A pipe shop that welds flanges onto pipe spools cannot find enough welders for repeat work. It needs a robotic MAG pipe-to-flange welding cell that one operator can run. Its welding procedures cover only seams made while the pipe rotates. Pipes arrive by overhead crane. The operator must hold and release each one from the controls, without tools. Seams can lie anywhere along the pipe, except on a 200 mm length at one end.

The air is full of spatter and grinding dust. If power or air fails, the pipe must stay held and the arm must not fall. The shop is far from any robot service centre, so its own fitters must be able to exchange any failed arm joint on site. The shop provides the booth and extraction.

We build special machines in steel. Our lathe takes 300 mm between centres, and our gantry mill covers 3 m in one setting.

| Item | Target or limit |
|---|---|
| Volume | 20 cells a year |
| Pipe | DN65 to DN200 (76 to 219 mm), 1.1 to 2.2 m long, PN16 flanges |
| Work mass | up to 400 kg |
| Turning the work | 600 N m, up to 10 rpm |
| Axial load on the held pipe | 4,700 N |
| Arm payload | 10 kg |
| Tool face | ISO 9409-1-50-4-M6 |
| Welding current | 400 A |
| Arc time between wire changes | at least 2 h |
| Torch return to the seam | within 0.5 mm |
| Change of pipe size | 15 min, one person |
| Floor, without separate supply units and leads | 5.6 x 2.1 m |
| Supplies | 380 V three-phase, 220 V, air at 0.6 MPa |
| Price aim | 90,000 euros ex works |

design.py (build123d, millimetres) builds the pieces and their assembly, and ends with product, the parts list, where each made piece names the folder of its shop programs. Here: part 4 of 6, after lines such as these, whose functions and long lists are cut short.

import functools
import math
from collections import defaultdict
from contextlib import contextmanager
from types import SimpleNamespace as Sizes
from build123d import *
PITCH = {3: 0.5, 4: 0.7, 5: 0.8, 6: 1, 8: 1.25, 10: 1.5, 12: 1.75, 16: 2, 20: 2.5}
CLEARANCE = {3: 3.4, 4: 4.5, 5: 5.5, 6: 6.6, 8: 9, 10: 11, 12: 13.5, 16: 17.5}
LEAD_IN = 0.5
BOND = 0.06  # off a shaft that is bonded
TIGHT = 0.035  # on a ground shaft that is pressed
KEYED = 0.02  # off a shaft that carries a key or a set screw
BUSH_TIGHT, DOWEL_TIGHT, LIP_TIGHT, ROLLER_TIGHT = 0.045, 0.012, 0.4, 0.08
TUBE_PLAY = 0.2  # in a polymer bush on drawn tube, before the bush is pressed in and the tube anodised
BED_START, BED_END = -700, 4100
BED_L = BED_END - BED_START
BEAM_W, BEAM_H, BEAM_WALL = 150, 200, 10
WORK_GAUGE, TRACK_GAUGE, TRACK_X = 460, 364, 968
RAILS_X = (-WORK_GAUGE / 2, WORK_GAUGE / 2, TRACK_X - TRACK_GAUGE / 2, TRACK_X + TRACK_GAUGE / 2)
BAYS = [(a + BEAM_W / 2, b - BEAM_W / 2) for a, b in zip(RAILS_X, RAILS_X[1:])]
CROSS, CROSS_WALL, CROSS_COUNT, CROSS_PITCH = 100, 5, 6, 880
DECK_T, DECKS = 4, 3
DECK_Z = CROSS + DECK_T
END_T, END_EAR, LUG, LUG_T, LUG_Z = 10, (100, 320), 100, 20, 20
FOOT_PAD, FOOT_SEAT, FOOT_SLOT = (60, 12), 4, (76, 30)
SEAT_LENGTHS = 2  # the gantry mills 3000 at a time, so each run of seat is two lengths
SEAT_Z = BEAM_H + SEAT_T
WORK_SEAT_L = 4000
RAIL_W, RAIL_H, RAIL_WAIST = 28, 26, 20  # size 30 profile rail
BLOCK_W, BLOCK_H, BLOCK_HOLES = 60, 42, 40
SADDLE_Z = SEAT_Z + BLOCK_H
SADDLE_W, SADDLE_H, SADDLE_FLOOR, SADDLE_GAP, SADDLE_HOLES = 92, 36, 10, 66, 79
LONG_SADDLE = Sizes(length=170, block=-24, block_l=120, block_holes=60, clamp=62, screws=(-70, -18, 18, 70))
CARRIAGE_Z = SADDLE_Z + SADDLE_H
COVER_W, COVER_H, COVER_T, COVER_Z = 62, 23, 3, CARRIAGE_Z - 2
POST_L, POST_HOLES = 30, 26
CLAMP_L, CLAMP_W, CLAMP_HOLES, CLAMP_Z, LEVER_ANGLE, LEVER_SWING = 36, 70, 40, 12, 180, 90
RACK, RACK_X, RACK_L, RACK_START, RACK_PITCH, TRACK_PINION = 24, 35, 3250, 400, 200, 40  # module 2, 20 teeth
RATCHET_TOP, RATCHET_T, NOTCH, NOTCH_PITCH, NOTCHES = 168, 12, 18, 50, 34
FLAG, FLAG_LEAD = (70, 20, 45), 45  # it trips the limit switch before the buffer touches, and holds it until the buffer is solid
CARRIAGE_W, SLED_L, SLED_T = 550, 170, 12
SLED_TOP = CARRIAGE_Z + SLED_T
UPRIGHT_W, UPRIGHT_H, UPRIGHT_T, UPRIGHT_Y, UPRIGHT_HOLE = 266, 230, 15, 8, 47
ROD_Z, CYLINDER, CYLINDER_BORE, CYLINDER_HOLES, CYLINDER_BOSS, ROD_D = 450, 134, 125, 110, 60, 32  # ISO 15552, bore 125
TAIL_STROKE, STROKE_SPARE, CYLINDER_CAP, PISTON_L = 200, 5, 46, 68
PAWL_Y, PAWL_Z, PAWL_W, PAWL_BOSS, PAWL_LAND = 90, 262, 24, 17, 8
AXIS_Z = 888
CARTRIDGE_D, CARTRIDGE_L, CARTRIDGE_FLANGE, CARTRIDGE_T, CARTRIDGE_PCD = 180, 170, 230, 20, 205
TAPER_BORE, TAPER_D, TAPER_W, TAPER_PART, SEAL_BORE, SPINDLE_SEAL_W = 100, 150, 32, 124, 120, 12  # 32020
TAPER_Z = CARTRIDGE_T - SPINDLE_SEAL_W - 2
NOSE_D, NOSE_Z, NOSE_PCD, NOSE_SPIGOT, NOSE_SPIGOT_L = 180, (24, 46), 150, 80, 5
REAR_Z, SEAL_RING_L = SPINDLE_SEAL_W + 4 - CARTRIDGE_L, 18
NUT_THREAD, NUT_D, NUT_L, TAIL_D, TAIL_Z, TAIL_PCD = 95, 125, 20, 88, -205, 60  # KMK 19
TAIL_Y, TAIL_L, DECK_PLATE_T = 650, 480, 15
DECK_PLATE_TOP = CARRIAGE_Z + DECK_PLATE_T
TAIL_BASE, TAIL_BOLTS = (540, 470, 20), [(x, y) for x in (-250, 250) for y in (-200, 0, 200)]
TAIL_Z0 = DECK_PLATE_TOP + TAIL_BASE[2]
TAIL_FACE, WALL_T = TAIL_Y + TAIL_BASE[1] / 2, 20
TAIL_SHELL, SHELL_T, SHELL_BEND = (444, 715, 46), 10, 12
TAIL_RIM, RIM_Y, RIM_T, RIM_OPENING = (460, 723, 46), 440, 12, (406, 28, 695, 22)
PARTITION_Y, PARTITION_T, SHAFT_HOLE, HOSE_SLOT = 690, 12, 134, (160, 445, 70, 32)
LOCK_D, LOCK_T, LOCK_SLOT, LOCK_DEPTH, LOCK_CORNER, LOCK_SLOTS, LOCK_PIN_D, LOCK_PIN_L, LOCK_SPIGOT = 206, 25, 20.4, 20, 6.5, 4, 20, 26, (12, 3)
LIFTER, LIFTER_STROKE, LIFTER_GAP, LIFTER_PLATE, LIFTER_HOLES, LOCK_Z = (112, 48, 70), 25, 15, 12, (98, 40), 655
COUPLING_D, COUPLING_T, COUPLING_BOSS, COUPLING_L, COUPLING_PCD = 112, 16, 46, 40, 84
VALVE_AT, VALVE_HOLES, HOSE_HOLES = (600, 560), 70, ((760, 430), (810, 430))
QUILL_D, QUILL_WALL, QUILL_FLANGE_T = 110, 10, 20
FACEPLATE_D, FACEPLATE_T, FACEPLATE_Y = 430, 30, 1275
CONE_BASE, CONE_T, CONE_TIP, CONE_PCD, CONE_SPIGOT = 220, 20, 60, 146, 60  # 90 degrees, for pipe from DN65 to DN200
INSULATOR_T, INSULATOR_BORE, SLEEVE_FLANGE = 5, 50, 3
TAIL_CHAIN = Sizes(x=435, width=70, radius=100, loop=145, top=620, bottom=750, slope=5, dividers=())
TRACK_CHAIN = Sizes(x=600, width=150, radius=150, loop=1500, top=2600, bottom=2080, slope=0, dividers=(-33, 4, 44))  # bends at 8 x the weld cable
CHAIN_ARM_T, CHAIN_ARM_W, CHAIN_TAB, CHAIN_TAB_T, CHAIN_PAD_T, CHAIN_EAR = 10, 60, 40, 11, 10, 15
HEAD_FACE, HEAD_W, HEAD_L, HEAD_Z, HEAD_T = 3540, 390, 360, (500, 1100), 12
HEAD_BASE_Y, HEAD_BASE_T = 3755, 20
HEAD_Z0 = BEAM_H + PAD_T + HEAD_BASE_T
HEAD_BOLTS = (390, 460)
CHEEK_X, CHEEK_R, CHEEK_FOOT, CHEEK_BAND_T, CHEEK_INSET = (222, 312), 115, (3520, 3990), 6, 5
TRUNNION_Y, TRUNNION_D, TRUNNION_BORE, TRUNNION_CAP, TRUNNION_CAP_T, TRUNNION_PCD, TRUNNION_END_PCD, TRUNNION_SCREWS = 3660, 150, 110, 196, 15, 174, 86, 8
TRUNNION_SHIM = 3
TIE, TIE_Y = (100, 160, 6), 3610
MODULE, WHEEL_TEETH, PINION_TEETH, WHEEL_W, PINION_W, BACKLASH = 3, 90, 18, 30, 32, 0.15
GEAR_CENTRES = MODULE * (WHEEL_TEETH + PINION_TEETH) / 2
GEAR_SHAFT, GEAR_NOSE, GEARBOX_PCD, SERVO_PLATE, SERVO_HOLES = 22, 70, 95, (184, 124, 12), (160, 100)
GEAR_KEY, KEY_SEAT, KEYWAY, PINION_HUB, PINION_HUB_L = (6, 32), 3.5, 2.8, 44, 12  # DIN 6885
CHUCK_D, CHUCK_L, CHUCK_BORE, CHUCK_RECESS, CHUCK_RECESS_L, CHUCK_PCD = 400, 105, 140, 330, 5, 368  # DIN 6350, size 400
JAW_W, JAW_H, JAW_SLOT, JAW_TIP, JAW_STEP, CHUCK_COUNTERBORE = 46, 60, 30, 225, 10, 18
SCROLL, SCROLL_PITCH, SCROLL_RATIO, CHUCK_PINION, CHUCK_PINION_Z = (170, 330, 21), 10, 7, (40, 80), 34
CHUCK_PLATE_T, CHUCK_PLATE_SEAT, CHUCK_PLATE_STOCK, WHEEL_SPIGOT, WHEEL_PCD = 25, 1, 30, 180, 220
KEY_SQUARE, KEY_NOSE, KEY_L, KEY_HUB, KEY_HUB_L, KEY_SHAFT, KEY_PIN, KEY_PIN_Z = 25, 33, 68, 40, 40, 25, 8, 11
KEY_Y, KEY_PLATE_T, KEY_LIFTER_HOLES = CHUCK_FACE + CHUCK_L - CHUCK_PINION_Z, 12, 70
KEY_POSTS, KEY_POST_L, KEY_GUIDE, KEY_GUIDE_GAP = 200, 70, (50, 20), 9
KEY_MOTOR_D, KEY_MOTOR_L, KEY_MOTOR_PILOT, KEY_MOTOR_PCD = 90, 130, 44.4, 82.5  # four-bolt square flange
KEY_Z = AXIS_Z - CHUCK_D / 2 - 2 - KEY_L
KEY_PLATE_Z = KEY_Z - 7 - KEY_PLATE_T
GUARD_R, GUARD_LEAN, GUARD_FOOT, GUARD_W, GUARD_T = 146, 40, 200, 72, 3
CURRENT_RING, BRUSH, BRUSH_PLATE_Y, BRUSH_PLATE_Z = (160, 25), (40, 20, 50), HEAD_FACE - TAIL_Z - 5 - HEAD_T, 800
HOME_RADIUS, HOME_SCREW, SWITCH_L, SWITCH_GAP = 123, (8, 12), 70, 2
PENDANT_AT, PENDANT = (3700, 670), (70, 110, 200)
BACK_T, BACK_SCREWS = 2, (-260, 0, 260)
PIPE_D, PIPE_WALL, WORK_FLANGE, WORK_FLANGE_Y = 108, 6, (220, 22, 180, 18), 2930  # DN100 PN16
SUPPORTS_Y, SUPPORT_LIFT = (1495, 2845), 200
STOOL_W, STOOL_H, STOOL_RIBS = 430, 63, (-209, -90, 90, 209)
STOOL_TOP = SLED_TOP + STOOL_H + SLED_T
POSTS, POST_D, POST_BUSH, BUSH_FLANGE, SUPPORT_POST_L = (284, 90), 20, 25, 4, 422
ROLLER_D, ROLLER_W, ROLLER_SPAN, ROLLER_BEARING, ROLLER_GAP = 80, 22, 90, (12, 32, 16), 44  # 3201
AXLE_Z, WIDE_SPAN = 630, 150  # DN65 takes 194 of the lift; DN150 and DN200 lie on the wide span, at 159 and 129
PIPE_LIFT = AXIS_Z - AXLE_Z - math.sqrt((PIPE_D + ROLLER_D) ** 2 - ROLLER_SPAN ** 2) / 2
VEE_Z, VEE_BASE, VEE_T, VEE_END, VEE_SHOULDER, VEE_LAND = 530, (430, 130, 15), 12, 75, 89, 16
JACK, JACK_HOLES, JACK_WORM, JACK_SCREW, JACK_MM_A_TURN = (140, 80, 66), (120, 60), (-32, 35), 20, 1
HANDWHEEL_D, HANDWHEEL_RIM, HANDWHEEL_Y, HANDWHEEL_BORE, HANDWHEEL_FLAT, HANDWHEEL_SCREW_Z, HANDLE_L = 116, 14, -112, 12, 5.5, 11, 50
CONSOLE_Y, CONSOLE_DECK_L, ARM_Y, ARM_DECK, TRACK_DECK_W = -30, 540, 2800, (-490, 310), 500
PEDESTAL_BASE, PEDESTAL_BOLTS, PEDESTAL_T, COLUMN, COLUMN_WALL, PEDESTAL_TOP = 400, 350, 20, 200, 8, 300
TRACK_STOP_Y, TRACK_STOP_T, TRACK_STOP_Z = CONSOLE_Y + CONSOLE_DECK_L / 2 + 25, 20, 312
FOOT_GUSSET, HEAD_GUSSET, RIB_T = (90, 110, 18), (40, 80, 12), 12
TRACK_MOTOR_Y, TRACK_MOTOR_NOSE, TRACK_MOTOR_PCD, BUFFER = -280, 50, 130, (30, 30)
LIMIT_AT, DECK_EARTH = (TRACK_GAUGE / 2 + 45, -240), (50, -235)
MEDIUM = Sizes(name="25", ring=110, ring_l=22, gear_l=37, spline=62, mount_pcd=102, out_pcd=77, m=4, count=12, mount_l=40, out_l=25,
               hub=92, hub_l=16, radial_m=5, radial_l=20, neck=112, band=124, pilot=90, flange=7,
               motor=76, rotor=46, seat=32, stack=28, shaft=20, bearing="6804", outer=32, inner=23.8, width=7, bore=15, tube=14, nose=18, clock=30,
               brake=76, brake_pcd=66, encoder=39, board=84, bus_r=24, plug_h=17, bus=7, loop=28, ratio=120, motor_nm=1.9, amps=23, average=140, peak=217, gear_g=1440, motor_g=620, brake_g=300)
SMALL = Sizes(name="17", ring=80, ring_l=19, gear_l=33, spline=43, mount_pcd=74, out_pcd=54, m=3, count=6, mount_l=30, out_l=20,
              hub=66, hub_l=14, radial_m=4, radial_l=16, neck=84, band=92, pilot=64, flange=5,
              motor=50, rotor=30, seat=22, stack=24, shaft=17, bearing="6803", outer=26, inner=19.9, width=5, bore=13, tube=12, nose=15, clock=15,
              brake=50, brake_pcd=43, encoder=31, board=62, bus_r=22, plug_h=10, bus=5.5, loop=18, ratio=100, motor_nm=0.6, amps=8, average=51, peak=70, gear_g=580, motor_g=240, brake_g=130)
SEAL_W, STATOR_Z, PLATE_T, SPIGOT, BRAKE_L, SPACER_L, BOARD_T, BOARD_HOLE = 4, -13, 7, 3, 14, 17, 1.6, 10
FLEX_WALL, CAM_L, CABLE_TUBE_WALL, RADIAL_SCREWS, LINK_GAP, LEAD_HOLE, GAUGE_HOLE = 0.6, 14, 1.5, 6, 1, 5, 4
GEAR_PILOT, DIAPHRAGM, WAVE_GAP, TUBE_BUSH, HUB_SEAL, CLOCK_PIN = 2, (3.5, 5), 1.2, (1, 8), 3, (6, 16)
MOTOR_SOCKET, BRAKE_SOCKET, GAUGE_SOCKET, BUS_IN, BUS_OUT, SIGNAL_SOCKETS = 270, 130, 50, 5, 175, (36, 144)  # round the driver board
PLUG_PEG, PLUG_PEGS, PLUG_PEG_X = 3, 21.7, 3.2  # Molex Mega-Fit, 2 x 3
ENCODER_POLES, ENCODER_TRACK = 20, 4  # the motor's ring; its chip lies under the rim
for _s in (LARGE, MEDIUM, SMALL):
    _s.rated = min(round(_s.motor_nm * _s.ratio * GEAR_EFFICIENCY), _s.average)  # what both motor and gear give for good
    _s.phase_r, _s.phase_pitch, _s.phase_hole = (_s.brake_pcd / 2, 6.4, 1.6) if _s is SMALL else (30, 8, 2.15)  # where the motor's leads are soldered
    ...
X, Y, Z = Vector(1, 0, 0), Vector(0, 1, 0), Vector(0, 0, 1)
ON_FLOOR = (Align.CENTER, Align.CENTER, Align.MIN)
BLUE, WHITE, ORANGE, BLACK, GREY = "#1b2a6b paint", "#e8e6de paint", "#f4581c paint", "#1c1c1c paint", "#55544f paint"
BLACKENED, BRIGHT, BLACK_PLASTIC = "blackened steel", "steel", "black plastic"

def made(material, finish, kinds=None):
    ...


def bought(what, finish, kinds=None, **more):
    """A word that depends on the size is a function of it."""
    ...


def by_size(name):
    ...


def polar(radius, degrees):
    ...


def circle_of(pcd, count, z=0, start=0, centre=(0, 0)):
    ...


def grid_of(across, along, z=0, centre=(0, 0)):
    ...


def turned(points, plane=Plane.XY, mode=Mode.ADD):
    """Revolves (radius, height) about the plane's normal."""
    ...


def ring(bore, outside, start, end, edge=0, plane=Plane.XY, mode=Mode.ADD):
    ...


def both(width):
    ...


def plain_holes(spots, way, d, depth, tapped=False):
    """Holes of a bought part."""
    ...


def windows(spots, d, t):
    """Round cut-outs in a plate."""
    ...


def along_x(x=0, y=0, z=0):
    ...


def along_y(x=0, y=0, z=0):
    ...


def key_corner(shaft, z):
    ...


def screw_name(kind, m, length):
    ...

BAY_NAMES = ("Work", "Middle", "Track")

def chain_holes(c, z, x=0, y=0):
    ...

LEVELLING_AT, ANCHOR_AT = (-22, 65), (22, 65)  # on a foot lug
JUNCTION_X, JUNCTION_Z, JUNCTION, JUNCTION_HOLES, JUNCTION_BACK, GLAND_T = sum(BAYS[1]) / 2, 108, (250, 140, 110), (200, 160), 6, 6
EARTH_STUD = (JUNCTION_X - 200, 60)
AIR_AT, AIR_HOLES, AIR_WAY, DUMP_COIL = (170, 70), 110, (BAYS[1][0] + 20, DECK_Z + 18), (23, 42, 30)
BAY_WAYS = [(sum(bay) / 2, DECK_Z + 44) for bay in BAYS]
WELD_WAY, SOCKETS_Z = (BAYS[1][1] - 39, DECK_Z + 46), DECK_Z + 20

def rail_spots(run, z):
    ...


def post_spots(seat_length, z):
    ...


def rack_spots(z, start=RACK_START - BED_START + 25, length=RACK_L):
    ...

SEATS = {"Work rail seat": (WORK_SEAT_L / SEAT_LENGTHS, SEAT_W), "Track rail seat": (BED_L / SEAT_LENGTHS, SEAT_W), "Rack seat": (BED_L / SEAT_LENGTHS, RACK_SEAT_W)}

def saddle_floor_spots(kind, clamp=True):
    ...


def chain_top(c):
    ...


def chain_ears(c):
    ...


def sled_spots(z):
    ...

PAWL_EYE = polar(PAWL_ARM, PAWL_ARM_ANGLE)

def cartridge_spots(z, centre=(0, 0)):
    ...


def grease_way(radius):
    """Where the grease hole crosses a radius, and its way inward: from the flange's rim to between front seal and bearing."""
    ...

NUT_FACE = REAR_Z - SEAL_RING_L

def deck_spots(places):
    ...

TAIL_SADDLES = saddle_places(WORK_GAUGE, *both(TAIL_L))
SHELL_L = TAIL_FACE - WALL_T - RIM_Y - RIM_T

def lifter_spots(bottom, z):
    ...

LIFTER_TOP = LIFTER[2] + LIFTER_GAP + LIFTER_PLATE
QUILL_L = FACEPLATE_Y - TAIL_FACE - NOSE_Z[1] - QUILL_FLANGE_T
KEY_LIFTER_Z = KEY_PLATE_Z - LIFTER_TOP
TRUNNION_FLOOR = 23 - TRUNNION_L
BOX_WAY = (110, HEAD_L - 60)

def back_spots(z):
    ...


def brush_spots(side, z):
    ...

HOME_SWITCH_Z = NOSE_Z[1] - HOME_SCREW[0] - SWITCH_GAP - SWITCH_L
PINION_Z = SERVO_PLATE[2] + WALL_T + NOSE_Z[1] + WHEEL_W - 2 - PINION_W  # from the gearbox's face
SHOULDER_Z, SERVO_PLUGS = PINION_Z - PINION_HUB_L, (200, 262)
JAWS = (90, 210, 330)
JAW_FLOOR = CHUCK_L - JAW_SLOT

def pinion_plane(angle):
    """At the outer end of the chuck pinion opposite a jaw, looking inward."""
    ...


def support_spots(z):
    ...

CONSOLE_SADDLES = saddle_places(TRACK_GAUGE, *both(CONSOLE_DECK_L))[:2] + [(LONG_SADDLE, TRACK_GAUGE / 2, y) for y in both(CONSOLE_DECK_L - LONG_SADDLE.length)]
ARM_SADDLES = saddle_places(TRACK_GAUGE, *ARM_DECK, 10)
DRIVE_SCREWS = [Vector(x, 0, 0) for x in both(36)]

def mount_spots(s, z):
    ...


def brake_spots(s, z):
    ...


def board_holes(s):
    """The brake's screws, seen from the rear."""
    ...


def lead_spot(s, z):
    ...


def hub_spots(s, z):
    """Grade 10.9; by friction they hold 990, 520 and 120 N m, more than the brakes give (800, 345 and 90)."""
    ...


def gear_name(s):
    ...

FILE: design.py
@bought(gear_name, BRIGHT, by_size("Flexspline"), grams=lambda s: round(0.4 * s.gear_g))
def make_flexspline(s):
    """With the outer race of the crossed roller bearing. The motor housing centres it by its rigid flange and stands 1.5 clear of the diaphragm."""
    cup, race = s.spline / 2, s.race
    with BuildPart() as part:
        turned([(cup - FLEX_WALL, DIAPHRAGM[0]), (race, DIAPHRAGM[0]), (race, 0), (s.ring / 2, 0), (s.ring / 2, s.ring_l, LEAD_IN), (race, s.ring_l), (race, 15), (race + 2, 12), (race, 9),
                (race, DIAPHRAGM[1]), (cup, DIAPHRAGM[1]), (cup, s.gear_l - 3), (cup - FLEX_WALL, s.gear_l - 3)])
        plain_holes(mount_spots(s, 0), Z, CLEARANCE[s.m], s.ring_l)
    return part.part


@bought(gear_name, BRIGHT, by_size("Circular spline"), grams=lambda s: round(0.48 * s.gear_g))
def make_circular_spline(s):
    """With the inner race and its rollers."""
    teeth, race = s.spline / 2 + 0.5, s.hub / 2 - 0.3
    with BuildPart() as part:
        turned([(teeth + 2, DIAPHRAGM[1] + 1.5), (race, DIAPHRAGM[1] + 1.5), (race, 9), (race + 2, 12), (race, 15), (race, s.gear_l), (teeth, s.gear_l), (teeth, s.gear_l - 3 - CAM_L), (teeth + 2, s.gear_l - 3 - CAM_L)])
        plain_holes(hub_spots(s, s.gear_l), -Z, s.radial_m, 2.5 * s.radial_m, tapped=True)
    return part.part


@bought(gear_name, BRIGHT, by_size("Wave generator"), grams=lambda s: round(0.12 * s.gear_g))
def make_wave_generator(s):
    with BuildPart() as part:
        ring(s.shaft - 1, s.spline - 2 * FLEX_WALL - 0.1, s.gear_l - 3 - CAM_L, s.gear_l - 3, 0.2)
    return part.part


@bought(gear_name, "copper", by_size("Torque gauge"), grams=3)
def make_torque_gauge(s):
    with BuildPart() as part:
        ring(s.spline + 3, s.hub - 6, DIAPHRAGM[0] - 0.7, DIAPHRAGM[0])
    return part.part


def motor_name(s):
    return f"frameless servo motor {s.motor} x {s.stack}, 48 V, {s.amps} A peak, {s.motor_nm} N m rated"


@bought(motor_name, "copper", by_size("Stator"), grams=lambda s: round(0.78 * s.motor_g))
def make_stator(s):
    with BuildPart() as part:
        ring(s.rotor + 1, s.motor - BOND, STATOR_Z - s.stack, STATOR_Z, LEAD_IN)
    return part.part


@bought(motor_name, "nickel", by_size("Rotor"), grams=lambda s: round(0.22 * s.motor_g))
def make_rotor(s):
    with BuildPart() as part:
        ring(s.seat, s.rotor, STATOR_Z - s.stack + 2, STATOR_Z - 2, 0.3)
    return part.part


def ball_track(s, gap):
    """The row of balls, as a ridge on the inner ring"""
    r, middle = s.inner / 2 + gap, s.width / 2
    return [(r, middle - 1.5), (r + 1.2, middle), (r, middle + 1.5)]


@bought(lambda s: f"BEARING {s.bearing}", BRIGHT, by_size("Inner ring"))
def make_inner_ring(s):
    with BuildPart() as part:
        turned([(s.shaft / 2, 0), (s.inner / 2, 0), *ball_track(s, 0), (s.inner / 2, s.width), (s.shaft / 2, s.width)])
    return part.part


@bought(lambda s: f"BEARING {s.bearing}", BRIGHT, by_size("Outer ring"))
def make_outer_ring(s):
    with BuildPart() as part:
        turned([(s.inner / 2 + 0.25, 0), (s.outer / 2, 0, 0.3), (s.outer / 2, s.width, 0.3), (s.inner / 2 + 0.25, s.width), *ball_track(s, 0.25)[::-1]])
    return part.part


def lip_seal(shaft, seat):
    lip, rim = (shaft - LIP_TIGHT) / 2, (seat + LIP_TIGHT / 2) / 2
    with BuildPart() as part:
        turned([(lip + 1, 0), (rim, 0), (rim, 0.5 - SEAL_W), (lip + 1.5, 0.5 - SEAL_W), (lip, -2), (lip, -1)])
    return part.part


@bought(lambda s: f"rotary shaft seal {s.shaft} x {s.outer - 3} x {SEAL_W}", "black rubber", by_size("Shaft seal"), material="rubber NBR", grams=3)
def make_shaft_seal(s):
    return lip_seal(s.shaft, s.outer - 3)


@bought(lambda s: f"rotary shaft seal {s.nose} x {s.nose + 2 * HUB_SEAL} x {SEAL_W}", "black rubber", by_size("Hub seal"), material="rubber NBR", grams=2)
def make_hub_seal(s):
    """Keeps the gear's grease out of the rotor's bore, and so off the encoders and the board."""
    return lip_seal(s.nose, s.nose + 2 * HUB_SEAL)


@bought(f"sealing bush for a 1.2 lead in a {GAUGE_HOLE} hole", "black rubber", material="rubber NBR")
def make_gauge_seal():
    with BuildPart() as part:
        ring(1.2, GAUGE_HOLE + 0.6, -6, 0, 0.5)
    return part.part


@bought(lambda s: f"high-speed polymer sleeve bearing {s.tube} x {s.tube + 2 * TUBE_BUSH[0]} x {TUBE_BUSH[1]}, bore C11 as fitted", BLACK_PLASTIC, by_size("Tube bush"), material="PTFE", grams=1)
def make_tube_bush(s):
    """Centres the cable tube's free end and its encoder ring in the rotor."""
    with BuildPart() as part:
        ring(s.tube + TUBE_PLAY, s.tube + 2 * TUBE_BUSH[0] + BUSH_TIGHT, 0, TUBE_BUSH[1], 0.2)
    return part.part


@bought(lambda s: f"wave spring for a {s.outer} bearing bore, 2.5 high free, 40 N at {WAVE_GAP}", BLACKENED, by_size("Wave spring"), material="spring steel", grams=1)
def make_wave_spring(s):
    """Preloads both rotor bearings; the rear outer ring slides in its seat. Drawn as the room it takes"""
    with BuildPart() as part:
        ring(s.inner + 2, s.outer - 0.4, -WAVE_GAP, 0)
    return part.part


def brake_name(s):
    return f"spring-applied holding brake {s.brake} x {BRAKE_L}, bore {s.shaft - 1}, 24 V 8 W, {1.5 * s.motor_nm:.1f} N m"


@bought(brake_name, BLACKENED, by_size("Brake"), grams=lambda s: s.brake_g)
def make_brake(s):
    with BuildPart() as part:
        ring(s.shaft + 5, s.brake, s.brake_z - BRAKE_L, s.brake_z, LEAD_IN)
        ring(0, s.brake_pcd - 7, s.brake_z - 5.1, s.brake_z - 1.9, mode=Mode.SUBTRACT)
        plain_holes(brake_spots(s, s.brake_z), -Z, CLEARANCE[3], BRAKE_L)
        plain_holes(lead_spot(s, s.brake_z), -Z, LEAD_HOLE, BRAKE_L)
    return part.part


@bought(brake_name, GREY, by_size("Brake disc"), grams=lambda s: round(s.brake_g / 10))
def make_brake_disc(s):
    with BuildPart() as part:
        ring(s.shaft - 1, s.brake_pcd - 8, s.brake_z - 5, s.brake_z - 2)
        ring(s.shaft - 1, s.shaft + 4, s.brake_z - 12, s.brake_z - 5)
    return part.part


@bought(lambda s: f"magnetic encoder ring, bore {s.shaft - 1}, {ENCODER_POLES} poles on a {ENCODER_TRACK} wide track of bonded NdFeB at its rim", BLACK_PLASTIC, by_size("Motor encoder ring"), grams=12)
def make_motor_encoder_ring(s):
    with BuildPart() as part:
        ring(s.shaft - 1 + TIGHT + BOND, s.encoder, s.shaft_end - 4, s.shaft_end + 4)
        ring(0, s.shaft + 3, s.shaft_end - 4, s.shaft_end, mode=Mode.SUBTRACT)
    return part.part


@bought(lambda s: f"absolute magnetic encoder ring, bore {s.tube}", BLACK_PLASTIC, by_size("Output encoder ring"), grams=4)
def make_output_encoder_ring(s):
    with BuildPart() as part:
        ring(s.tube + BOND, s.shaft + 2, s.shaft_end - 4, s.shaft_end - 1)
    return part.part


@bought(f"flanged nylon grommet for a {LEAD_HOLE} hole", "white plastic", material="PA6")
def make_lead_grommet():
    """Its flange lies between end plate and stator."""
    r = LEAD_HOLE / 2 - 0.03
    with BuildPart() as part:
        turned([(r - 0.4, -PLATE_T - SPIGOT), (r, -PLATE_T - SPIGOT), (r, 0), (r + 0.7, 0), (r + 0.7, 0.8), (r - 0.4, 0.8)])
    return part.part


@bought(f"brass spacer 6 x 3.2 x {SPACER_L}", "brass", grams=2)
def make_board_spacer():
    with BuildPart() as part:
        ring(3.2, 6, 0, SPACER_L)
    return part.part


@made("FR4", "green", {"Large driver board": MEDIUM, "Small driver board": SMALL})
def make_driver_board(s):
    with BuildPart() as part:
        Cylinder(s.board / 2, BOARD_T, align=ON_FLOOR)
        windows([(0, 0)], BOARD_HOLE, BOARD_T)
        plain_holes(board_holes(s), Z, 3.2, BOARD_T)
        windows([(k * s.phase_pitch, -s.phase_r) for k in (-1, 0, 1)], s.phase_hole, BOARD_T)
        if s is not SMALL:
            windows([(x + PLUG_PEG_X, y + side) for x, y in (polar(s.bus_r, BUS_IN), polar(s.bus_r, BUS_OUT)) for side in both(PLUG_PEGS)], PLUG_PEG, BOARD_T)
    return part.part


# ================================================================ where each copy goes, in the order of assembly
PLACES, BODIES, JOINS, JOINTS, STOPS, COUPLES, DRIVES = defaultdict(list), defaultdict(list, frame=[]), [], [], [], [], []
ORDER = [[]]
HERE = Location()


def triple(v):
    return [round(c, 4) + 0 for c in Vector(v)]


def at(origin, x=X, z=Z):
    return Plane(origin, x, z).location


def facing_back(x, y, z):
    return at((x, y, z), X, -Y)


def facing_right(x, y, z):
    return at((x, y, z), Y, X)


def turned_over(z):
    return at((0, 0, z), X, -Z)


def step(copies, way, travel, then=()):
    """Copies go in along way; then are further moves, for what has to be brought in from the side."""
    ORDER[-1].append({"put": copies, **({"path": [triple(move) for move in (way * travel, *then)]} if then else {"from": triple(way), "travel": travel})})
    return copies


@contextmanager
def group(name, way=Z, travel=300, path=None):
    """What is built aside, and then brought in as one."""
    ORDER.append([])
    yield
    steps = ORDER.pop()
    ORDER[-1] += [{"group": name, "steps": steps}, {"put": ["@" + name], **({"path": [triple(p) for p in path]} if path else {"from": triple(way), "travel": travel})}]


def join(how, first, *others):
    JOINS.extend([first, other, how] for other in others)


class Station:
    """A body, and a frame on it in which places and ways are given."""

    def __init__(self, body, frame=HERE):
        self.body, self.frame = body, frame

    def moved(self, place=HERE, body=None):
        return Station(body or self.body, self.frame * place)

    def point(self, p):
        return (self.frame * Pos(Vector(p))).position

    def way(self, v):
        return self.point(v) - self.frame.position

    def copy(self, piece, place=HERE):
        PLACES[piece].append(self.frame * place)
        BODIES[self.body].append(f"{piece}-{len(PLACES[piece])}")
        return BODIES[self.body][-1]

    def put(self, piece, place=HERE, way=Z, travel=200):
        return step([self.copy(piece, place)], self.way(way), travel)[0]

    def put_all(self, piece, places, way=Z, travel=200):
        return step([self.copy(piece, place) for place in places], self.way(way), travel)

    def screws(self, m, length, spots, way=Z, kind="Screw", then=()):
        """Every screw goes in with medium-strength thread locker."""
        copies = [self.copy(screw_name(kind, m, length), Plane(p, z_dir=way).location) for p in spots]
        return step(copies, self.way(way), length + 2, [self.way(move) for move in then])

    def screws_from_outside(self, m, length, spots, way=Z):
        for p in spots:
            self.screws(m, length, [p], way, then=[Vector(p.X, p.Y).normalized() * 200])

    def radial_screws(self, m, length, spots):
        for p, inward in spots:
            self.screws(m, length, [p], -inward, "Sunk screw")

    def joint(self, name, kind, on, point, axis, travel=None, **more):
        JOINTS.append({"name": name, "type": kind, "on": on.body, "moves": self.body, "at": triple(self.point(point)), "axis": triple(self.way(axis)),
                       **({"range": [round(v, 2) for v in travel]} if travel else {}), **more})


def stop(joint, value, first, second):
    STOPS.append({"joint": joint, "at": round(value, 2), "between": [first, second]})


def drive(joint, by, rated, peak, speed, brake):
    DRIVES.append({"joint": joint, "by": list(by), "rated": rated, "peak": peak, "speed": speed, "brake": brake})


FRAME = Station("frame")
ANCHOR = Station("anchor", Pos(0, SLED_L / 2))
TAILSTOCK = Station("tailstock")
SUPPORTS = [Station(f"support {k + 1}", Pos(0, y)) for k, y in enumerate(SUPPORTS_Y)]
CARRIAGE = Station("arm carriage", Pos(TRACK_X, ARM_Y))
CONSOLE_STAND = Station("frame", Pos(TRACK_X, CONSOLE_Y))
TRACK_TRAVEL = (TRACK_STOP_Y - ARM_Y - ARM_DECK[0] + BUFFER[1], BED_END - ARM_Y - ARM_DECK[1] - BUFFER[1])
KEPT = Sizes()  # copies and stations that later steps name


def weld_bed():
    """MAG fillet welds throughout. The bed is levelled on 16 feet, 1600 apart at most under each beam, then anchored and grouted."""
    beams = [FRAME.put("Bed beam", along_y(x, BED_START, BEAM_H / 2).location) for x in RAILS_X]
    first = (BED_START + BED_END - (CROSS_COUNT - 1) * CROSS_PITCH) / 2
    decks, inner_lugs, end_lugs = {}, [], []
    for beam, x, side in zip(beams, RAILS_X, (1, -1, 1, -1)):
        lugs = [Pos(x + side * BEAM_W / 2, BED_START + (n + 0.5) * BED_L / DECKS, LUG_Z) * Rot(0, 0, -90 * side) for n in range(DECKS)]
        join("weld", beam, *FRAME.put_all("Foot lug", lugs))
        inner_lugs += lugs
    for k, (name, (left, right)) in enumerate(zip(BAY_NAMES, BAYS)):
        for member in FRAME.put_all(f"{name} cross member", [facing_right(left, first + n * CROSS_PITCH, CROSS / 2) for n in range(CROSS_COUNT)]):
            join("weld", member, *beams[k:k + 2])
        decks[name] = [FRAME.put(f"{name} deck", Pos((left + right) / 2, BED_START + n * BED_L / DECKS, CROSS)) for n in range(DECKS)]
        for deck in decks[name]:
            join("weld", deck, *beams[k:k + 2])
    for y, way in ((BED_START, -Y), (BED_END + END_T, Y)):
        KEPT.bed_end = FRAME.put("Bed end", facing_back(0, y, 0), way)
        join("weld", KEPT.bed_end, *beams)
        face = y - END_T if way.Y < 0 else y
        lugs = [Pos(x + 75 * side, face, LUG_Z) * Rot(0, 0, 90 - 90 * way.Y) for x, side in zip(RAILS_X, (1, -1, 1, -1)) if x in (RAILS_X[0], RAILS_X[3])]
        join("weld", KEPT.bed_end, *FRAME.put_all("Foot lug", lugs, way))
        end_lugs += lugs
    for beam, x, seat in zip(beams, RAILS_X, ("Work rail seat", "Work rail seat", "Rack seat", "Track rail seat")):
        for n in range(SEAT_LENGTHS):
            join("weld", beam, FRAME.put(seat, Pos(x, BED_START + n * SEATS[seat][0], BEAM_H)))
    KEPT.track_stop = FRAME.put("Track stop", facing_back(TRACK_X, TRACK_STOP_Y, 0))
    join("weld", KEPT.track_stop, *beams[2:], decks["Track"][0])
    for beam, x, turn in zip(beams, RAILS_X, (0, 180)):
        join("weld", beam, FRAME.put("Headstock pad", Pos(x, HEAD_BASE_Y, BEAM_H) * Rot(0, 0, turn)))
    KEPT.ratchet = FRAME.put("Ratchet bar", facing_right(-RATCHET_T / 2, BED_START, DECK_Z))
    join("weld", KEPT.ratchet, *decks["Work"][:2])
    inset = FLAG_LEAD - FLAG[0] / 2
    join("weld", beams[3], *FRAME.put_all("Limit flag", [Pos(TRACK_X + LIMIT_AT[0], ARM_Y + LIMIT_AT[1] + y, BEAM_H) for y in (TRACK_TRAVEL[0] + inset, TRACK_TRAVEL[1] - inset)]))
    for c in (TAIL_CHAIN, TRACK_CHAIN):
        y = c.bottom - CHAIN_TAB / 2
        join("weld", decks["Middle"][int((y - BED_START) * DECKS // BED_L)], *FRAME.put_all("Chain pad", [Pos(c.x + x, y, DECK_Z) for x in chain_ears(c)]))
    feet = [lug * Pos(*LEVELLING_AT, -LUG_Z) for lug in end_lugs + inner_lugs]
    FRAME.put_all("Levelling pad", feet, -Z, 20)
    FRAME.put_all("Levelling nut", [foot * Pos(0, 0, LUG_Z + LUG_T) for foot in feet[:len(end_lugs)]], travel=30)
    step([FRAME.copy(screw_name("Screw", 16, 50), foot * Pos(0, 0, FOOT_PAD[1] - FOOT_SEAT + 50)) for foot in feet], Z, 110)


def fit_guides():
    """Rails, the blocks with their saddles, and the covers that run through these."""
    rails = []
    for x, length, name in zip(RAILS_X, (WORK_SEAT_L, WORK_SEAT_L, BED_L, BED_L), ("Work rail", "Work rail", "Track rail", "Track rail")):
        seat = FRAME.moved(Pos(x, BED_START, SEAT_Z))
        rails.append(seat.put(name))
        seat.screws(8, 25, rail_spots(length, RAIL_H - 10))
    seat = FRAME.moved(Pos(RAILS_X[2], BED_START, SEAT_Z))
    KEPT.rack = seat.put("Rack")
    seat.screws(6, 25, rack_spots(RACK - 7))

    sled = [(LONG_SADDLE, x, 0) for x in both(WORK_GAUGE)]
    riders = [(ANCHOR, sled), (TAILSTOCK.moved(Pos(0, TAIL_Y)), TAIL_SADDLES), *((s, sled) for s in SUPPORTS), (CONSOLE_STAND, CONSOLE_SADDLES), (CARRIAGE, ARM_SADDLES)]
    saddles = [(s.moved(Pos(x, y, SEAT_Z) * Rot(0, 0, 180 * (s is CONSOLE_STAND))), kind, s) for s, places in riders for kind, x, y in places]
    clamped = [(s, rider) for k, (s, kind, rider) in enumerate(saddles) if kind.clamp and (s.frame.position.X < 0 or k == len(saddles) - 5)]
    blocks = [s.copy("Long guide block" if kind.clamp else "Short guide block", Pos(0, kind.block)) for s, kind, _ in saddles]
    clamps = [s.copy("Rail clamp", Pos(0, LONG_SADDLE.clamp)) for s, _ in clamped]
    step(blocks + clamps, -Y, BED_L)
    KEPT.levers = {}
    for s, rider in clamped:
        lever = s.moved(at((-RAIL_WAIST / 2, LONG_SADDLE.clamp, CLAMP_Z), (0, *polar(1, LEVER_ANGLE)), -X), None if rider is CONSOLE_STAND else f"{rider.body} clamp")
        KEPT.levers[rider.body] = step([lever.copy("Clamp lever"), lever.copy("Clamp knob")], lever.way(Z), 40)[0]
        if rider is not CONSOLE_STAND:
            lever.joint(lever.body, "screw", rider, (0, 0, 0), Z, (0, LEVER_SWING), pitch=PITCH[8], holds_by=[KEPT.levers[rider.body], rails[0]])
    KEPT.saddles = defaultdict(list)
    for s, kind, rider in saddles:
        KEPT.saddles[rider.body].append(s.put("Long saddle" if kind.clamp else "Short saddle", Pos(0, 0, BLOCK_H)))
        s.moved(Pos(0, 0, BLOCK_H)).screws(8, 20, saddle_floor_spots(kind, any(s is c for c, _ in clamped)))
    step([s.copy("Cover glide", Pos(0, kind.block, BLOCK_H + SADDLE_FLOOR)) for s, kind, _ in saddles], Z, 40)

    KEPT.rails, KEPT.posts = rails, []
    for x, length, names in zip(RAILS_X, (WORK_SEAT_L, WORK_SEAT_L, BED_L, BED_L), [["Work rail cover"] * 2] * 2 + [["Track rail cover", "Middle rail cover", "Track rail cover"]] * 2):
        KEPT.posts += FRAME.put_all("Cover post", [Pos(x, BED_START + y, SEAT_Z) for y in (POST_L / 2, length - POST_L / 2)])
        with group(f"cover run at {x:g}", travel=100):
            covers = [FRAME.put(names[0], at((x, BED_START, COVER_Z), -X, Y))]
            covers += [FRAME.put(name, facing_back(x, BED_START + (k + 2) * length / len(names), COVER_Z)) for k, name in enumerate(names[1:])]
        for a, b in zip(covers, covers[1:]):
            join("weld", a, b)  # TIG butt seam, ground flush
        FRAME.moved(Pos(x, BED_START)).screws(8, 85, post_spots(length, COVER_Z))


def fit_supplies():
    """On the bed's far end."""
    end = FRAME.moved(facing_back(0, BED_END + END_T, 0))
    end.put_all("Bay grommet", [Pos(*p) for p in BAY_WAYS], -Z, 20)
    end.put("Hose grommet", Pos(*AIR_WAY), -Z, 20)
    end.put("Weld grommet", Pos(*WELD_WAY), -Z, 20)
    air = FRAME.moved(at((AIR_AT[0], BED_END + END_T, AIR_AT[1]), -X, Y))
    air.put("Air unit")
    air.screws(6, 12, [(x, 0, 3) for x in both(AIR_HOLES)])
    box = FRAME.moved(at((JUNCTION_X, BED_END + END_T, JUNCTION_Z), -X, Y))
    box.put("Junction box")
    box.screws(6, 16, grid_of(*JUNCTION_HOLES, JUNCTION_BACK))
    fit_earth(FRAME.moved(at((EARTH_STUD[0], BED_END + END_T, EARTH_STUD[1]), Z, Y)))


def fit_earth(s):
    """On a spot that is masked from the paint."""
    s.put("Earth lug", travel=30)
    s.screws(8, 12, [(0, 0, 2)])


def fit_cartridge(name, fixed, turning):
    """Each race is pressed by itself, so that no press load passes the rollers."""
    front, rear = turned_over(TAPER_Z), Pos(0, 0, REAR_Z)
    with group(name, fixed.way(Z), 260):
        cartridge = fixed.put("Cartridge")
        join("press", cartridge, fixed.put("Bearing cup", front, travel=60), fixed.put("Bearing cup", rear, -Z, 60))
        with group(f"{name} spindle", fixed.way(Z), 260):
            spindle = turning.put("Spindle")
            join("press", cartridge, fixed.put("Spindle seal", Pos(0, 0, CARTRIDGE_T - SPINDLE_SEAL_W), -Z, 240))
            join("press", spindle, turning.put("Bearing cone", front, -Z, 240))
        turning.put("Bearing cone", rear, -Z, 90)
        turning.put("Seal ring", Pos(0, 0, NUT_FACE), -Z, 60)
        join("press", cartridge, fixed.put("Spindle seal", turned_over(SPINDLE_SEAL_W - CARTRIDGE_L), -Z, 60))
        turning.put("Spindle nut", Pos(0, 0, NUT_FACE - NUT_L), -Z, 50)
        mouth, inward = grease_way(CARTRIDGE_FLANGE / 2 + 1)
        fixed.put("Grease nipple", Plane(mouth, z_dir=-inward).location, -inward, 10)
    fixed.screws(10, 35, cartridge_spots(CARTRIDGE_T))


def fit_lifter(fixed, moving, lift, way):
    up = Pos(0, 0, lift)
    body, rods, _ = step([fixed.copy("Lifter body"), moving.copy("Lifter rods", up), moving.copy("Lifter plate", up)], way, 200)
    fixed.screws(6, 60, [(p.X, way.Y * LIFTER[1] / 2, p.Y) for p in lifter_spots(0, 0)], way)
    moving.joint(moving.body, "slide", fixed, (0, 0, LIFTER[2]), Z, (-lift, LIFTER_STROKE - lift))
    for end in (-lift, LIFTER_STROKE - lift):
        stop(moving.body, end, body, rods)
    drive(moving.body, (body, rods), 400, 480, 100, False)


def fit_pinion(s, piece, shaft, start, place, way, screw_z, screw_l):
    """On its key, with a set screw opposite."""
    s.put("Pinion key", Pos(key_corner(shaft, start)), X, 8)
    pinion = s.put(piece, place, way, 50)
    s.screws(6, screw_l, [(-(shaft - KEYED) / 2 - screw_l, 0, screw_z)], -X, "Set screw")
    return pinion


def fit_chuck(chuck):
    """The pinions turn the scroll, which moves all three jaws and locks itself."""
    scroll = chuck.moved(body="scroll")
    jaws = [chuck.moved(Rot(0, 0, angle), f"jaw {k + 1}") for k, angle in enumerate(JAWS)]
    pinions = [chuck.moved(pinion_plane(angle).location, f"chuck pinion {k + 1}") for k, angle in enumerate(JAWS)]
    body, spiral, *moving = step([chuck.copy("Chuck"), scroll.copy("Chuck scroll"), *(s.copy("Chuck jaw") for s in jaws), *(s.copy("Chuck pinion") for s in pinions)], -Y, 100)
    chuck.screws(16, 110, circle_of(CHUCK_PCD, 6, CHUCK_L - CHUCK_COUNTERBORE))
    scroll.joint("scroll", "hinge", chuck, (0, 0, JAW_FLOOR - SCROLL[2] / 2), Z)
    COUPLES.append({"follows": "scroll", "drive": "jaw 1", "ratio": 360 / SCROLL_PITCH, "between": [spiral, moving[0]], "unit": True})
    for jaw, copy in zip(jaws, moving):
        jaw.joint(jaw.body, "slide", chuck, (CHUCK_D / 3, 0, JAW_FLOOR), X, (0, (CHUCK_D - PIPE_D) / 2 + JAW_STEP + 1), holds_by=[copy, spiral], comes_out=True)
        stop(jaw.body, 0, copy, "Pipe-1")
        if jaw is not jaws[0]:
            COUPLES.append({"follows": jaw.body, "drive": "scroll", "ratio": SCROLL_PITCH / 360, "between": [copy, spiral], "unit": True})
    for pinion, copy in zip(pinions, moving[len(jaws):]):
        pinion.joint(pinion.body, "hinge", chuck, (0, 0, CHUCK_PINION[1] / 2), Z)
        COUPLES.append({"follows": pinion.body, "drive": "scroll", "ratio": SCROLL_RATIO, "between": [copy, spiral], "unit": True})

def fit_headstock():
    with group("headstock frame"):
        base = FRAME.put("Headstock base", Pos(0, HEAD_BASE_Y, HEAD_Z0 - HEAD_BASE_T))
        inner = []
        for side in (-1, 1):
            xs = [side * (CHEEK_X[0] + HEAD_T / 2) - HEAD_T / 2, min(side * (CHEEK_X[0] + HEAD_T), side * (CHEEK_X[1] - HEAD_T)), side * (CHEEK_X[1] - HEAD_T / 2) - HEAD_T / 2]
            plates = [FRAME.put(name, facing_right(x, TRUNNION_Y, AXIS_Z), X * side) for name, x in zip(("Cheek inner plate", "Cheek band", "Cheek outer plate"), xs)]
            join("weld", base, plates[0], plates[2])
            join("weld", plates[1], plates[0], plates[2])
            inner.append(plates[0])
        join("weld", FRAME.put("Cheek tie", facing_right(-CHEEK_X[0], TIE_Y, HEAD_Z0 + TIE[1] / 2), -Y), base, *inner)
    FRAME.screws(12, 35, grid_of(*HEAD_BOLTS, HEAD_Z0, (0, HEAD_BASE_Y)))

    fixed = FRAME.moved(facing_back(0, HEAD_FACE, AXIS_Z))
    brushes = FRAME.moved(at((0, BRUSH_PLATE_Y, AXIS_Z), -X, Y))
    inside = HEAD_FACE + WALL_T
    with group("spindle box", travel=560):
        front = FRAME.put("Spindle box front", facing_back(0, inside, HEAD_Z[0]))
        sides = FRAME.put_all("Spindle box side", [facing_right(x, inside, HEAD_Z[0]) for x in (-HEAD_W / 2, HEAD_W / 2 - HEAD_T)], Y)
        join("weld", front, *sides, fixed.put("Gear guard"), FRAME.put("Guard foot", at((0, HEAD_FACE, AXIS_Z - GUARD_FOOT), X, -Z), -Z))
        guides = [Pos(x, KEY_Y, KEY_PLATE_Z - KEY_GUIDE_GAP - KEY_GUIDE[1]) for x in both(KEY_POSTS)]
        guide_copies = FRAME.put_all("Key guide", guides, -Y)
        join("weld", front, *guide_copies)
        join("weld", brushes.put("Brush plate"), *sides)
        for name, z, way in (("Spindle box floor", HEAD_Z[0], -Z), ("Spindle box top", HEAD_Z[1] - HEAD_T, Z)):
            join("weld", FRAME.put(name, Pos(0, inside, z), way), front, *sides)
    FRAME.put("Box grommet", Pos(0, inside, HEAD_Z[0]) * Pos(*BOX_WAY), travel=20)
    for side in (-1, 1):
        trunnion = FRAME.moved(at((side * (CHEEK_X[1] + TRUNNION_SHIM), TRUNNION_Y, AXIS_Z), Y, X * side))
        trunnion.put("Trunnion shim", Pos(0, 0, -TRUNNION_SHIM))
        trunnion.put("Trunnion")
        trunnion.screws(10, 30, circle_of(TRUNNION_PCD, TRUNNION_SCREWS, TRUNNION_CAP_T))
        trunnion.screws(12, 35, circle_of(TRUNNION_END_PCD, TRUNNION_SCREWS, TRUNNION_FLOOR), then=[Z * 120])

    spindle = fixed.moved(body="spindle")
    fit_cartridge("headstock cartridge", fixed, spindle)
    gearbox = fixed.moved(Pos(0, -GEAR_CENTRES, -WALL_T - SERVO_PLATE[2]))
    pinion = gearbox.moved(Rot(0, 0, 90), "spindle pinion")
    with group("spindle drive", Y, 500):
        case, shaft = step([gearbox.copy("Spindle servo"), pinion.copy("Spindle gear shaft")], Y, 100)
        gearbox.put("Servo plate", travel=120)
        gearbox.screws(8, 25, circle_of(GEARBOX_PCD, 4, SERVO_PLATE[2], 45), kind="Sunk screw")
        small = fit_pinion(pinion, "Spindle pinion", GEAR_SHAFT, SHOULDER_Z, Pos(0, 0, PINION_Z), Z, PINION_Z - PINION_HUB_L / 2, 10)
    gearbox.screws(8, 25, grid_of(*SERVO_HOLES), -Z)
    fixed.put("Proximity switch", Pos(0, HOME_RADIUS, HOME_SWITCH_Z), travel=40)
    fixed.put("Switch nut", Pos(0, HOME_RADIUS) * turned_over(-WALL_T), -Z, 15)
    with group("spindle wheel", -Y, 60):
        wheel = spindle.put("Spindle wheel", Pos(0, 0, NOSE_Z[1]))
        spindle.screws(*HOME_SCREW, [(0, HOME_RADIUS, NOSE_Z[1])], -Z)
    spindle.screws(12, 55, circle_of(NOSE_PCD, 6, NOSE_Z[1] + WHEEL_W + 4))
    spindle.joint("spindle", "hinge", fixed, (0, 0, 0), Z)
    pinion.joint("spindle pinion", "hinge", fixed, (0, 0, PINION_Z), Z)
    COUPLES.append({"follows": "spindle pinion", "drive": "spindle", "ratio": -WHEEL_TEETH / PINION_TEETH, "between": [small, wheel]})
    drive("spindle", (case, shaft), 600, 1100, 60, True)

    tail = spindle.moved(turned_over(TAIL_Z))
    tail.put("Current ring")
    tail.screws(10, 40, circle_of(TAIL_PCD, 4, CURRENT_RING[1], 45))
    for turn in (0, 180):
        holder = brushes.moved(Pos(0, 0, HEAD_T) * Rot(0, 0, turn))
        step([holder.copy("Brush holder"), holder.copy("Brush")], Y, 200)
        holder.screws(6, 16, brush_spots(1, 5))
    back = FRAME.moved(at((0, inside + HEAD_L, sum(HEAD_Z) / 2), -X, Y))
    back.put("Spindle box back")
    back.screws(5, 10, back_spots(BACK_T))

    lifter = FRAME.moved(Pos(0, HEAD_FACE - LIFTER[1] / 2, KEY_LIFTER_Z))
    fit_lifter(lifter, lifter.moved(body="key lift"), 0, -Y)
    lift = KEPT.key_lift = Station("key lift", Pos(0, KEY_Y, KEY_PLATE_Z))
    key = lift.moved(body="key")
    for guide, place in zip(guide_copies, guides):
        join("press", guide, FRAME.put("Lower post bush", place * Pos(0, 0, KEY_GUIDE[1]), travel=45))
    lift.put_all("Key post", [Pos(x, 0) for x in both(KEY_POSTS)], travel=KEY_POST_L + 5)
    with group("key drive", -Y):
        lift.put("Key plate")
        motor = step([lift.copy("Key motor"), key.copy("Key motor shaft")], -Z, 60)
        lift.screws(10, 25, circle_of(KEY_MOTOR_PCD, 4, KEY_PLATE_T, 45))
        square = key.put("Chuck key", Pos(0, 0, KEY_Z - KEY_PLATE_Z))
        join("press", key.put("Key pin", along_x(-KEY_HUB / 2, 0, KEY_Z - KEY_PLATE_Z + KEY_PIN_Z).location, X, KEY_HUB + 5), square, motor[1])
    lift.screws(10, 30, [(x, 0, KEY_PLATE_T) for x in both(KEY_POSTS)])
    lift.screws(8, 20, [(x, HEAD_FACE - LIFTER[1] / 2 - KEY_Y, KEY_PLATE_T) for x in both(KEY_LIFTER_HOLES)])
    key.joint("key", "hinge", lift, (0, 0, 0), Z)  # lifted, it turns the chuck's lowest pinion
    drive("key", motor, 90, 95, 270, False)

    back_plate = spindle.moved(Pos(0, 0, NOSE_Z[1] + WHEEL_W - CHUCK_PLATE_SEAT))
    back_plate.put("Chuck plate", travel=150)
    back_plate.screws(12, 50, circle_of(WHEEL_PCD, 6, CHUCK_PLATE_STOCK), kind="Sunk screw")
    fit_chuck(back_plate.moved(Pos(0, 0, CHUCK_PLATE_SEAT + CHUCK_PLATE_T)))
    pendant = FRAME.moved(at((-CHEEK_X[1], *PENDANT_AT), -Y, -X))
    step([pendant.copy("Pendant"), pendant.copy("Stop button")], -X, 50)
    pendant.screws(5, 12, [(0, y, 3) for y in both(PENDANT[2] + 16)])


def fit_support(s):
    name = s.body
    with group(f"{name} stool"):
        bottom = s.put("Support plate", Pos(0, 0, CARRIAGE_Z))
        ribs = s.put_all("Support rib", [facing_right(x - SLED_T / 2, 0, SLED_TOP) for x in STOOL_RIBS])
        top = s.put("Support top", Pos(0, 0, STOOL_TOP - SLED_T))
        for plate_copy in (bottom, top):
            join("weld", plate_copy, *ribs)
        join("press", top, *s.put_all("Upper post bush", [Pos(p) for p in grid_of(*POSTS, STOOL_TOP)], travel=20))
        join("press", bottom, *s.put_all("Lower post bush", [at(p, X, -Z) for p in grid_of(*POSTS, CARRIAGE_Z)], -Z, 45))
    s.screws(6, 20, support_spots(SLED_TOP))
    jack, head = s.moved(Pos(0, 0, STOOL_TOP)), s.moved(body=f"{name} head")
    wheel = jack.moved(along_y(JACK_WORM[0], 0, JACK_WORM[1]).location, f"{name} wheel")
    body, lead_screw, worm = step([jack.copy("Jack body"), head.copy("Jack screw", Pos(0, 0, STOOL_TOP)), wheel.copy("Jack worm")], Z, 220)
    jack.screws(8, 20, grid_of(*JACK_HOLES, 10))
    handwheel = wheel.put("Handwheel", Pos(0, 0, HANDWHEEL_Y), -Z, 30)
    wheel.screws(5, 8, [(HANDWHEEL_FLAT + 8, 0, HANDWHEEL_Y + HANDWHEEL_SCREW_Z)], X, "Set screw")
    head.put_all("Support post", [Pos(p) for p in grid_of(*POSTS, VEE_Z)], travel=300)
    with group(f"{name} vee", travel=100):
        join("weld", head.put("Vee base", Pos(0, 0, VEE_Z)), *head.put_all("Vee side", [facing_back(0, y, VEE_Z + VEE_BASE[2]) for y in (-ROLLER_GAP / 2, ROLLER_GAP / 2 + VEE_T)]))
    head.screws(10, 30, [*grid_of(*POSTS, VEE_Z + VEE_BASE[2]), (0, 0, VEE_Z + VEE_BASE[2])])
    for side, x in zip(("near", "far"), both(ROLLER_SPAN)):
        axle = head.moved(along_y(x, 0, AXLE_Z).location)
        roller = axle.moved(body=f"{name} {side} roller")
        with group(roller.body, travel=100):
            tyre = roller.put("Roller")
            join("press", tyre, step([roller.copy("Roller outer ring"), axle.copy("Roller inner ring")], Y, 30)[0])
            for z, way in ((-ROLLER_GAP / 2, -Z), (ROLLER_BEARING[2] / 2, Z)):
                axle.put("Roller spacer", Pos(0, 0, z), way, 20)
        axle.screws(12, 90, [(0, 0, -ROLLER_GAP / 2 - VEE_T)], -Z)
        axle.put("Lock nut", Pos(0, 0, ROLLER_GAP / 2 + VEE_T), travel=25)
        roller.joint(roller.body, "hinge", head, (0, 0, 0), Z)
    head.joint(f"{name} lift", "slide", s, (0, 0, STOOL_TOP), Z, (0, PIPE_LIFT), holds_by=[lead_screw, body])  # the pipe ends its range; for smaller ones it goes on to the jack's collar
    wheel.joint(wheel.body, "hinge", s, (0, 0, -20), Z)
    COUPLES.append({"follows": wheel.body, "drive": f"{name} lift", "ratio": 360 / JACK_MM_A_TURN, "between": [worm, lead_screw], "unit": True})
    stop(f"{name} lift", 0, lead_screw, body)
    stop(f"{name} lift", PIPE_LIFT, tyre, "Pipe-1")
    return top, handwheel


def lay_work():
    with group("work", path=[-Y * 70, Z * 500]):
        pipe = Station("spindle").put("Pipe", along_y(0, 0, AXIS_Z).location)
        join("weld", pipe, Station("spindle").put("Pipe flange", along_y(0, WORK_FLANGE_Y, AXIS_Z).location, Y, 450))  # tacked


def fit_tailstock():
    t = TAILSTOCK
    t.put("Tailstock carriage", Pos(0, TAIL_Y, CARRIAGE_Z))
    t.moved(Pos(0, TAIL_Y, CARRIAGE_Z)).screws(6, 25, deck_spots(TAIL_SADDLES), kind="Sunk screw")
    fixed = t.moved(along_y(0, TAIL_FACE, AXIS_Z).location)
    spindle, wall = fixed.moved(body="tail spindle"), TAIL_FACE - WALL_T
    with group("tailstock", path=[-Y * 70, Z * 900]):
        base = t.put("Tailstock base", Pos(0, TAIL_Y, DECK_PLATE_TOP))
        front = KEPT.tail_front = t.put("Tailstock front", facing_back(0, TAIL_FACE, TAIL_Z0))
        partition = t.put("Tailstock partition", facing_back(0, PARTITION_Y + PARTITION_T, TAIL_Z0))
        near = t.put("Tailstock near side", at((0, wall - SHELL_L, TAIL_Z0), -X, Y), -X, 300)
        far = t.put("Tailstock far side", facing_back(0, wall, TAIL_Z0), X, 300)
        rim = t.put("Tailstock rim", facing_back(0, RIM_Y + RIM_T, TAIL_Z0), -Y)
        join("weld", base, front, partition, near, far, rim)
        for side in (near, far):
            join("weld", side, front, partition, rim)
        join("weld", far, near, t.put("Chain arm", Pos(TAIL_SHELL[0] / 2, TAIL_CHAIN.top + CHAIN_TAB / 2, chain_top(TAIL_CHAIN)), X))
        t.put_all("Hose grommet", [facing_right(TAIL_SHELL[0] / 2 - SHELL_T, y, z) for y, z in HOSE_HOLES], X, 20)
        fit_cartridge("tailstock cartridge", fixed, spindle)
        nose = spindle.moved(Pos(0, 0, NOSE_Z[1]))
        disc = nose.moved(Pos(0, 0, QUILL_FLANGE_T + QUILL_L))
        with group("faceplate", Y, 50):
            flange = nose.put("Quill flange")
            join("weld", nose.put("Quill", Pos(0, 0, QUILL_FLANGE_T)), flange, disc.put("Faceplate"))
        nose.screws_from_outside(12, 40, circle_of(NOSE_PCD, 6, QUILL_FLANGE_T))
        disc.put("Cone insulator", Pos(0, 0, FACEPLATE_T), travel=30)
        KEPT.cone = disc.put("Centring cone", Pos(0, 0, FACEPLATE_T + INSULATOR_T), travel=30)
        for p in circle_of(CONE_PCD, 4, 0, 45):
            step([disc.copy("Insulating sleeve", Pos(p))], disc.way(-Z), FACEPLATE_T + 2, [disc.way(p.normalized() * 200)])
        disc.screws_from_outside(10, 55, circle_of(CONE_PCD, 4, -SLEEVE_FLANGE, 45), -Z)
        lock = spindle.moved(turned_over(TAIL_Z))
        lock.put("Lock disc", travel=260)
        lock.screws(10, 40, circle_of(TAIL_PCD, 4, LOCK_T, 45))
        lifter = t.moved(Pos(0, PARTITION_Y - LIFTER[1] / 2, LOCK_Z))
        pin = lifter.moved(body="lock pin")
        with group("lock", -Y):
            fit_lifter(lifter, pin, LIFTER_STROKE, -Y)
            screws = ORDER[-1].pop()
            pin.put("Lock pin", Pos(0, 0, LIFTER_TOP + LIFTER_STROKE), travel=20)
            pin.screws(5, 35, [(0, 0, LIFTER_TOP + LIFTER_STROKE + LOCK_PIN_L)], kind="Sunk screw")
        ORDER[-1].append(screws)
        coupling = t.moved(facing_back(0, PARTITION_Y, ROD_Z))
        coupling.put("Rod button", travel=260)
        coupling.put("Rod coupling", travel=260)
        coupling.screws(8, 25, circle_of(COUPLING_PCD, 4, COUPLING_T, 45))
        valves = KEPT.valves = t.moved(at((TAIL_SHELL[0] / 2 - SHELL_T, *VALVE_AT), -Y, -X))
        step([valves.copy("Valve manifold"), *(valves.copy("Valve coil", Pos(x, 0) * Rot(0, 0, turn)) for x in both(28) for turn in (0, 180))], -X, 100)
        valves.screws(5, 25, [(x, 0, 16) for x in both(VALVE_HOLES)], then=[Z * 70, X * 300])
    t.screws(12, 35, [(x, TAIL_Y + y, TAIL_Z0) for x, y in TAIL_BOLTS])
    spindle.joint("tail spindle", "hinge", t, (0, 0, 0), Z, after={"lock pin": -LIFTER_STROKE})


def fit_anchor():
    a, face = Station("anchor"), UPRIGHT_Y + UPRIGHT_T
    axis = along_y(0, face, ROD_Z).location
    with group("anchor", path=[-Y * 320, Z * 400]):
        base = ANCHOR.put("Anchor plate", Pos(0, 0, CARRIAGE_Z))
        upright = a.put("Anchor upright", at((0, UPRIGHT_Y, SLED_TOP), -X, Y))
        gussets = a.put_all("Anchor gusset", [facing_right(x, face, SLED_TOP) for x in (-UPRIGHT_W / 2, UPRIGHT_W / 2 - UPRIGHT_T)])
        join("weld", base, upright, *gussets, *a.put_all("Pawl lug", [facing_right(x, PAWL_Y, PAWL_Z) for x in (-RATCHET_T / 2 - 0.5 - SLED_T, RATCHET_T / 2 + 0.5)], -Z, 60))
        join("weld", upright, *gussets)
        barrel, rod = step([a.copy("Cylinder barrel", axis), TAILSTOCK.copy("Cylinder rod", axis)], Y, 200)
        a.screws(12, 30, [(p.X, UPRIGHT_Y, p.Y) for p in grid_of(CYLINDER_HOLES, CYLINDER_HOLES, 0, (0, ROD_Z))], -Y)
        TAILSTOCK.put("Rod nut", along_y(0, PARTITION_Y - COUPLING_L - 10, ROD_Z).location, Y, 45)
    ANCHOR.screws(6, 20, sled_spots(SLED_TOP))
    pawl = Station("pawl", at((RATCHET_T / 2, PAWL_Y, PAWL_Z), (0, -1, -1), -X))
    strut = pawl.put("Pawl", way=(-0.7, 0.7, 0), travel=0)
    ORDER[-1][-1] = {"put": [strut], "turn": {"at": triple(pawl.point((0, 0, 0))), "axis": triple(-X), "angle": 44}, "path": [[0, -30, -75], [0, -300, 0]]}
    grip = RATCHET_T / 2 + 0.5 + SLED_T
    a.screws(12, 60, [(-grip, PAWL_Y, PAWL_Z)], -X)
    a.put("Lock nut", along_x(grip, PAWL_Y, PAWL_Z).location, X, 25)
    step([pawl.copy("Pawl grip", Pos(*PAWL_EYE, RATCHET_T))], Y, 130)
    pawl.screws(8, 25, [(*PAWL_EYE, 0)], -Z, then=[(-95, -95, 0)])
    raised = 45 + math.degrees(math.asin((CARRIAGE_Z - PAWL_Z) / math.hypot(PAWL_Y, PAWL_W)) - math.atan(PAWL_W / PAWL_Y))
    pawl.joint("pawl", "hinge", a, (0, 0, RATCHET_T / 2), Z, (0, raised), holds_by="hand")
    stop("pawl", 0, strut, KEPT.ratchet)
    stop("pawl", raised, strut, base)

    back = BED_START + POST_L  # forward the pipe ends its range; for shorter pipes it goes on to the ratchet bar's last notch
    ANCHOR.joint("anchor", "slide", FRAME, (0, 0, SADDLE_Z), Y, (back, 0), after={"anchor clamp": LEVER_SWING, "pawl": round(raised, 2)}, holds_by=[KEPT.levers["anchor"], KEPT.rails[0]])
    stop("anchor", back, KEPT.saddles["anchor"][0], KEPT.posts[0])
    stop("anchor", 0, KEPT.cone, "Pipe-1")
    TAILSTOCK.joint("tailstock", "slide", ANCHOR, (0, TAIL_Y, SADDLE_Z), Y, (-TAIL_STROKE, 0))
    stop("tailstock", -TAIL_STROKE, rod, barrel)
    stop("tailstock", 0, KEPT.cone, "Pipe-1")
    drive("tailstock", (barrel, rod), 4700, 5680, 80, False)


def slide_supports(first, second):
    """Each support is given as its top plate and its handwheel."""
    meeting = (first[0], second[1])
    ends = (TAIL_FACE - HANDWHEEL_Y + HANDLE_L, BED_START + WORK_SEAT_L - POST_L - SLED_L / 2)
    between = SUPPORTS_Y[1] - SUPPORTS_Y[0] - SLED_L / 2 + HANDWHEEL_Y - HANDWHEEL_RIM / 2
    for s, travel, meets in ((SUPPORTS[0], (ends[0] - SUPPORTS_Y[0], between), ((first[1], KEPT.tail_front), meeting)),
                             (SUPPORTS[1], (-between, ends[1] - SUPPORTS_Y[1]), (meeting, (KEPT.saddles["support 2"][0], KEPT.posts[1])))):
        s.joint(s.body, "slide", FRAME, (0, 0, SADDLE_Z), Y, travel, after={f"{s.body} clamp": LEVER_SWING}, holds_by=[KEPT.levers[s.body], KEPT.rails[0]])
        for end, pair in zip(travel, meets):
            stop(s.body, end, *pair)


def chain_frame(c):
    return at((c.x, c.loop, DECK_Z), Y, X)


def fit_chain(name, bracket, c, body):
    end = FRAME.moved(Pos(c.x, c.bottom - CHAIN_TAB / 2, DECK_Z))
    step([Station(body).copy(name, chain_frame(c)), end.copy(bracket)], Z, 400)
    end.screws(6, 12, [(x, 0, CHAIN_PAD_T + 5) for x in chain_ears(c)])


def hang_chain(c, body):
    Station(body).screws(6, 16, chain_holes(c, chain_top(c) + CHAIN_ARM_T, c.x, c.top + CHAIN_TAB / 2))


def fit_pedestal(s, saddles, column, top):
    s.moved(Pos(0, 0, CARRIAGE_Z)).screws(6, 25, deck_spots(saddles), kind="Sunk screw")
    foot, head = DECK_PLATE_TOP + PEDESTAL_T, top - PEDESTAL_T
    with group(column.lower()):
        base = s.put("Pedestal base", Pos(0, 0, DECK_PLATE_TOP))
        tube = s.put(column, Pos(0, 0, foot))
        lid = s.put("Pedestal top", Pos(0, 0, head))
        join("weld", tube, base, lid)
        for turn in range(0, 360, 90):
            side = s.moved(Rot(0, 0, turn))
            join("weld", side.put("Foot gusset", facing_back(COLUMN / 2, RIB_T / 2, foot), X), tube, base)
            join("weld", side.put("Head gusset", along_y(COLUMN / 2, -RIB_T / 2, head).location, X), tube, lid)
    s.screws(12, 35, grid_of(PEDESTAL_BOLTS, PEDESTAL_BOLTS, foot))


def fit_feeder(s, name):
    with group(name.lower(), travel=100):
        frame = step([s.copy(f"{name} frame"), s.copy(f"{name} drive")], Z, 100)[0]
        s.screws(5, 16, DRIVE_SCREWS, -Z, "Sunk screw")
    return frame
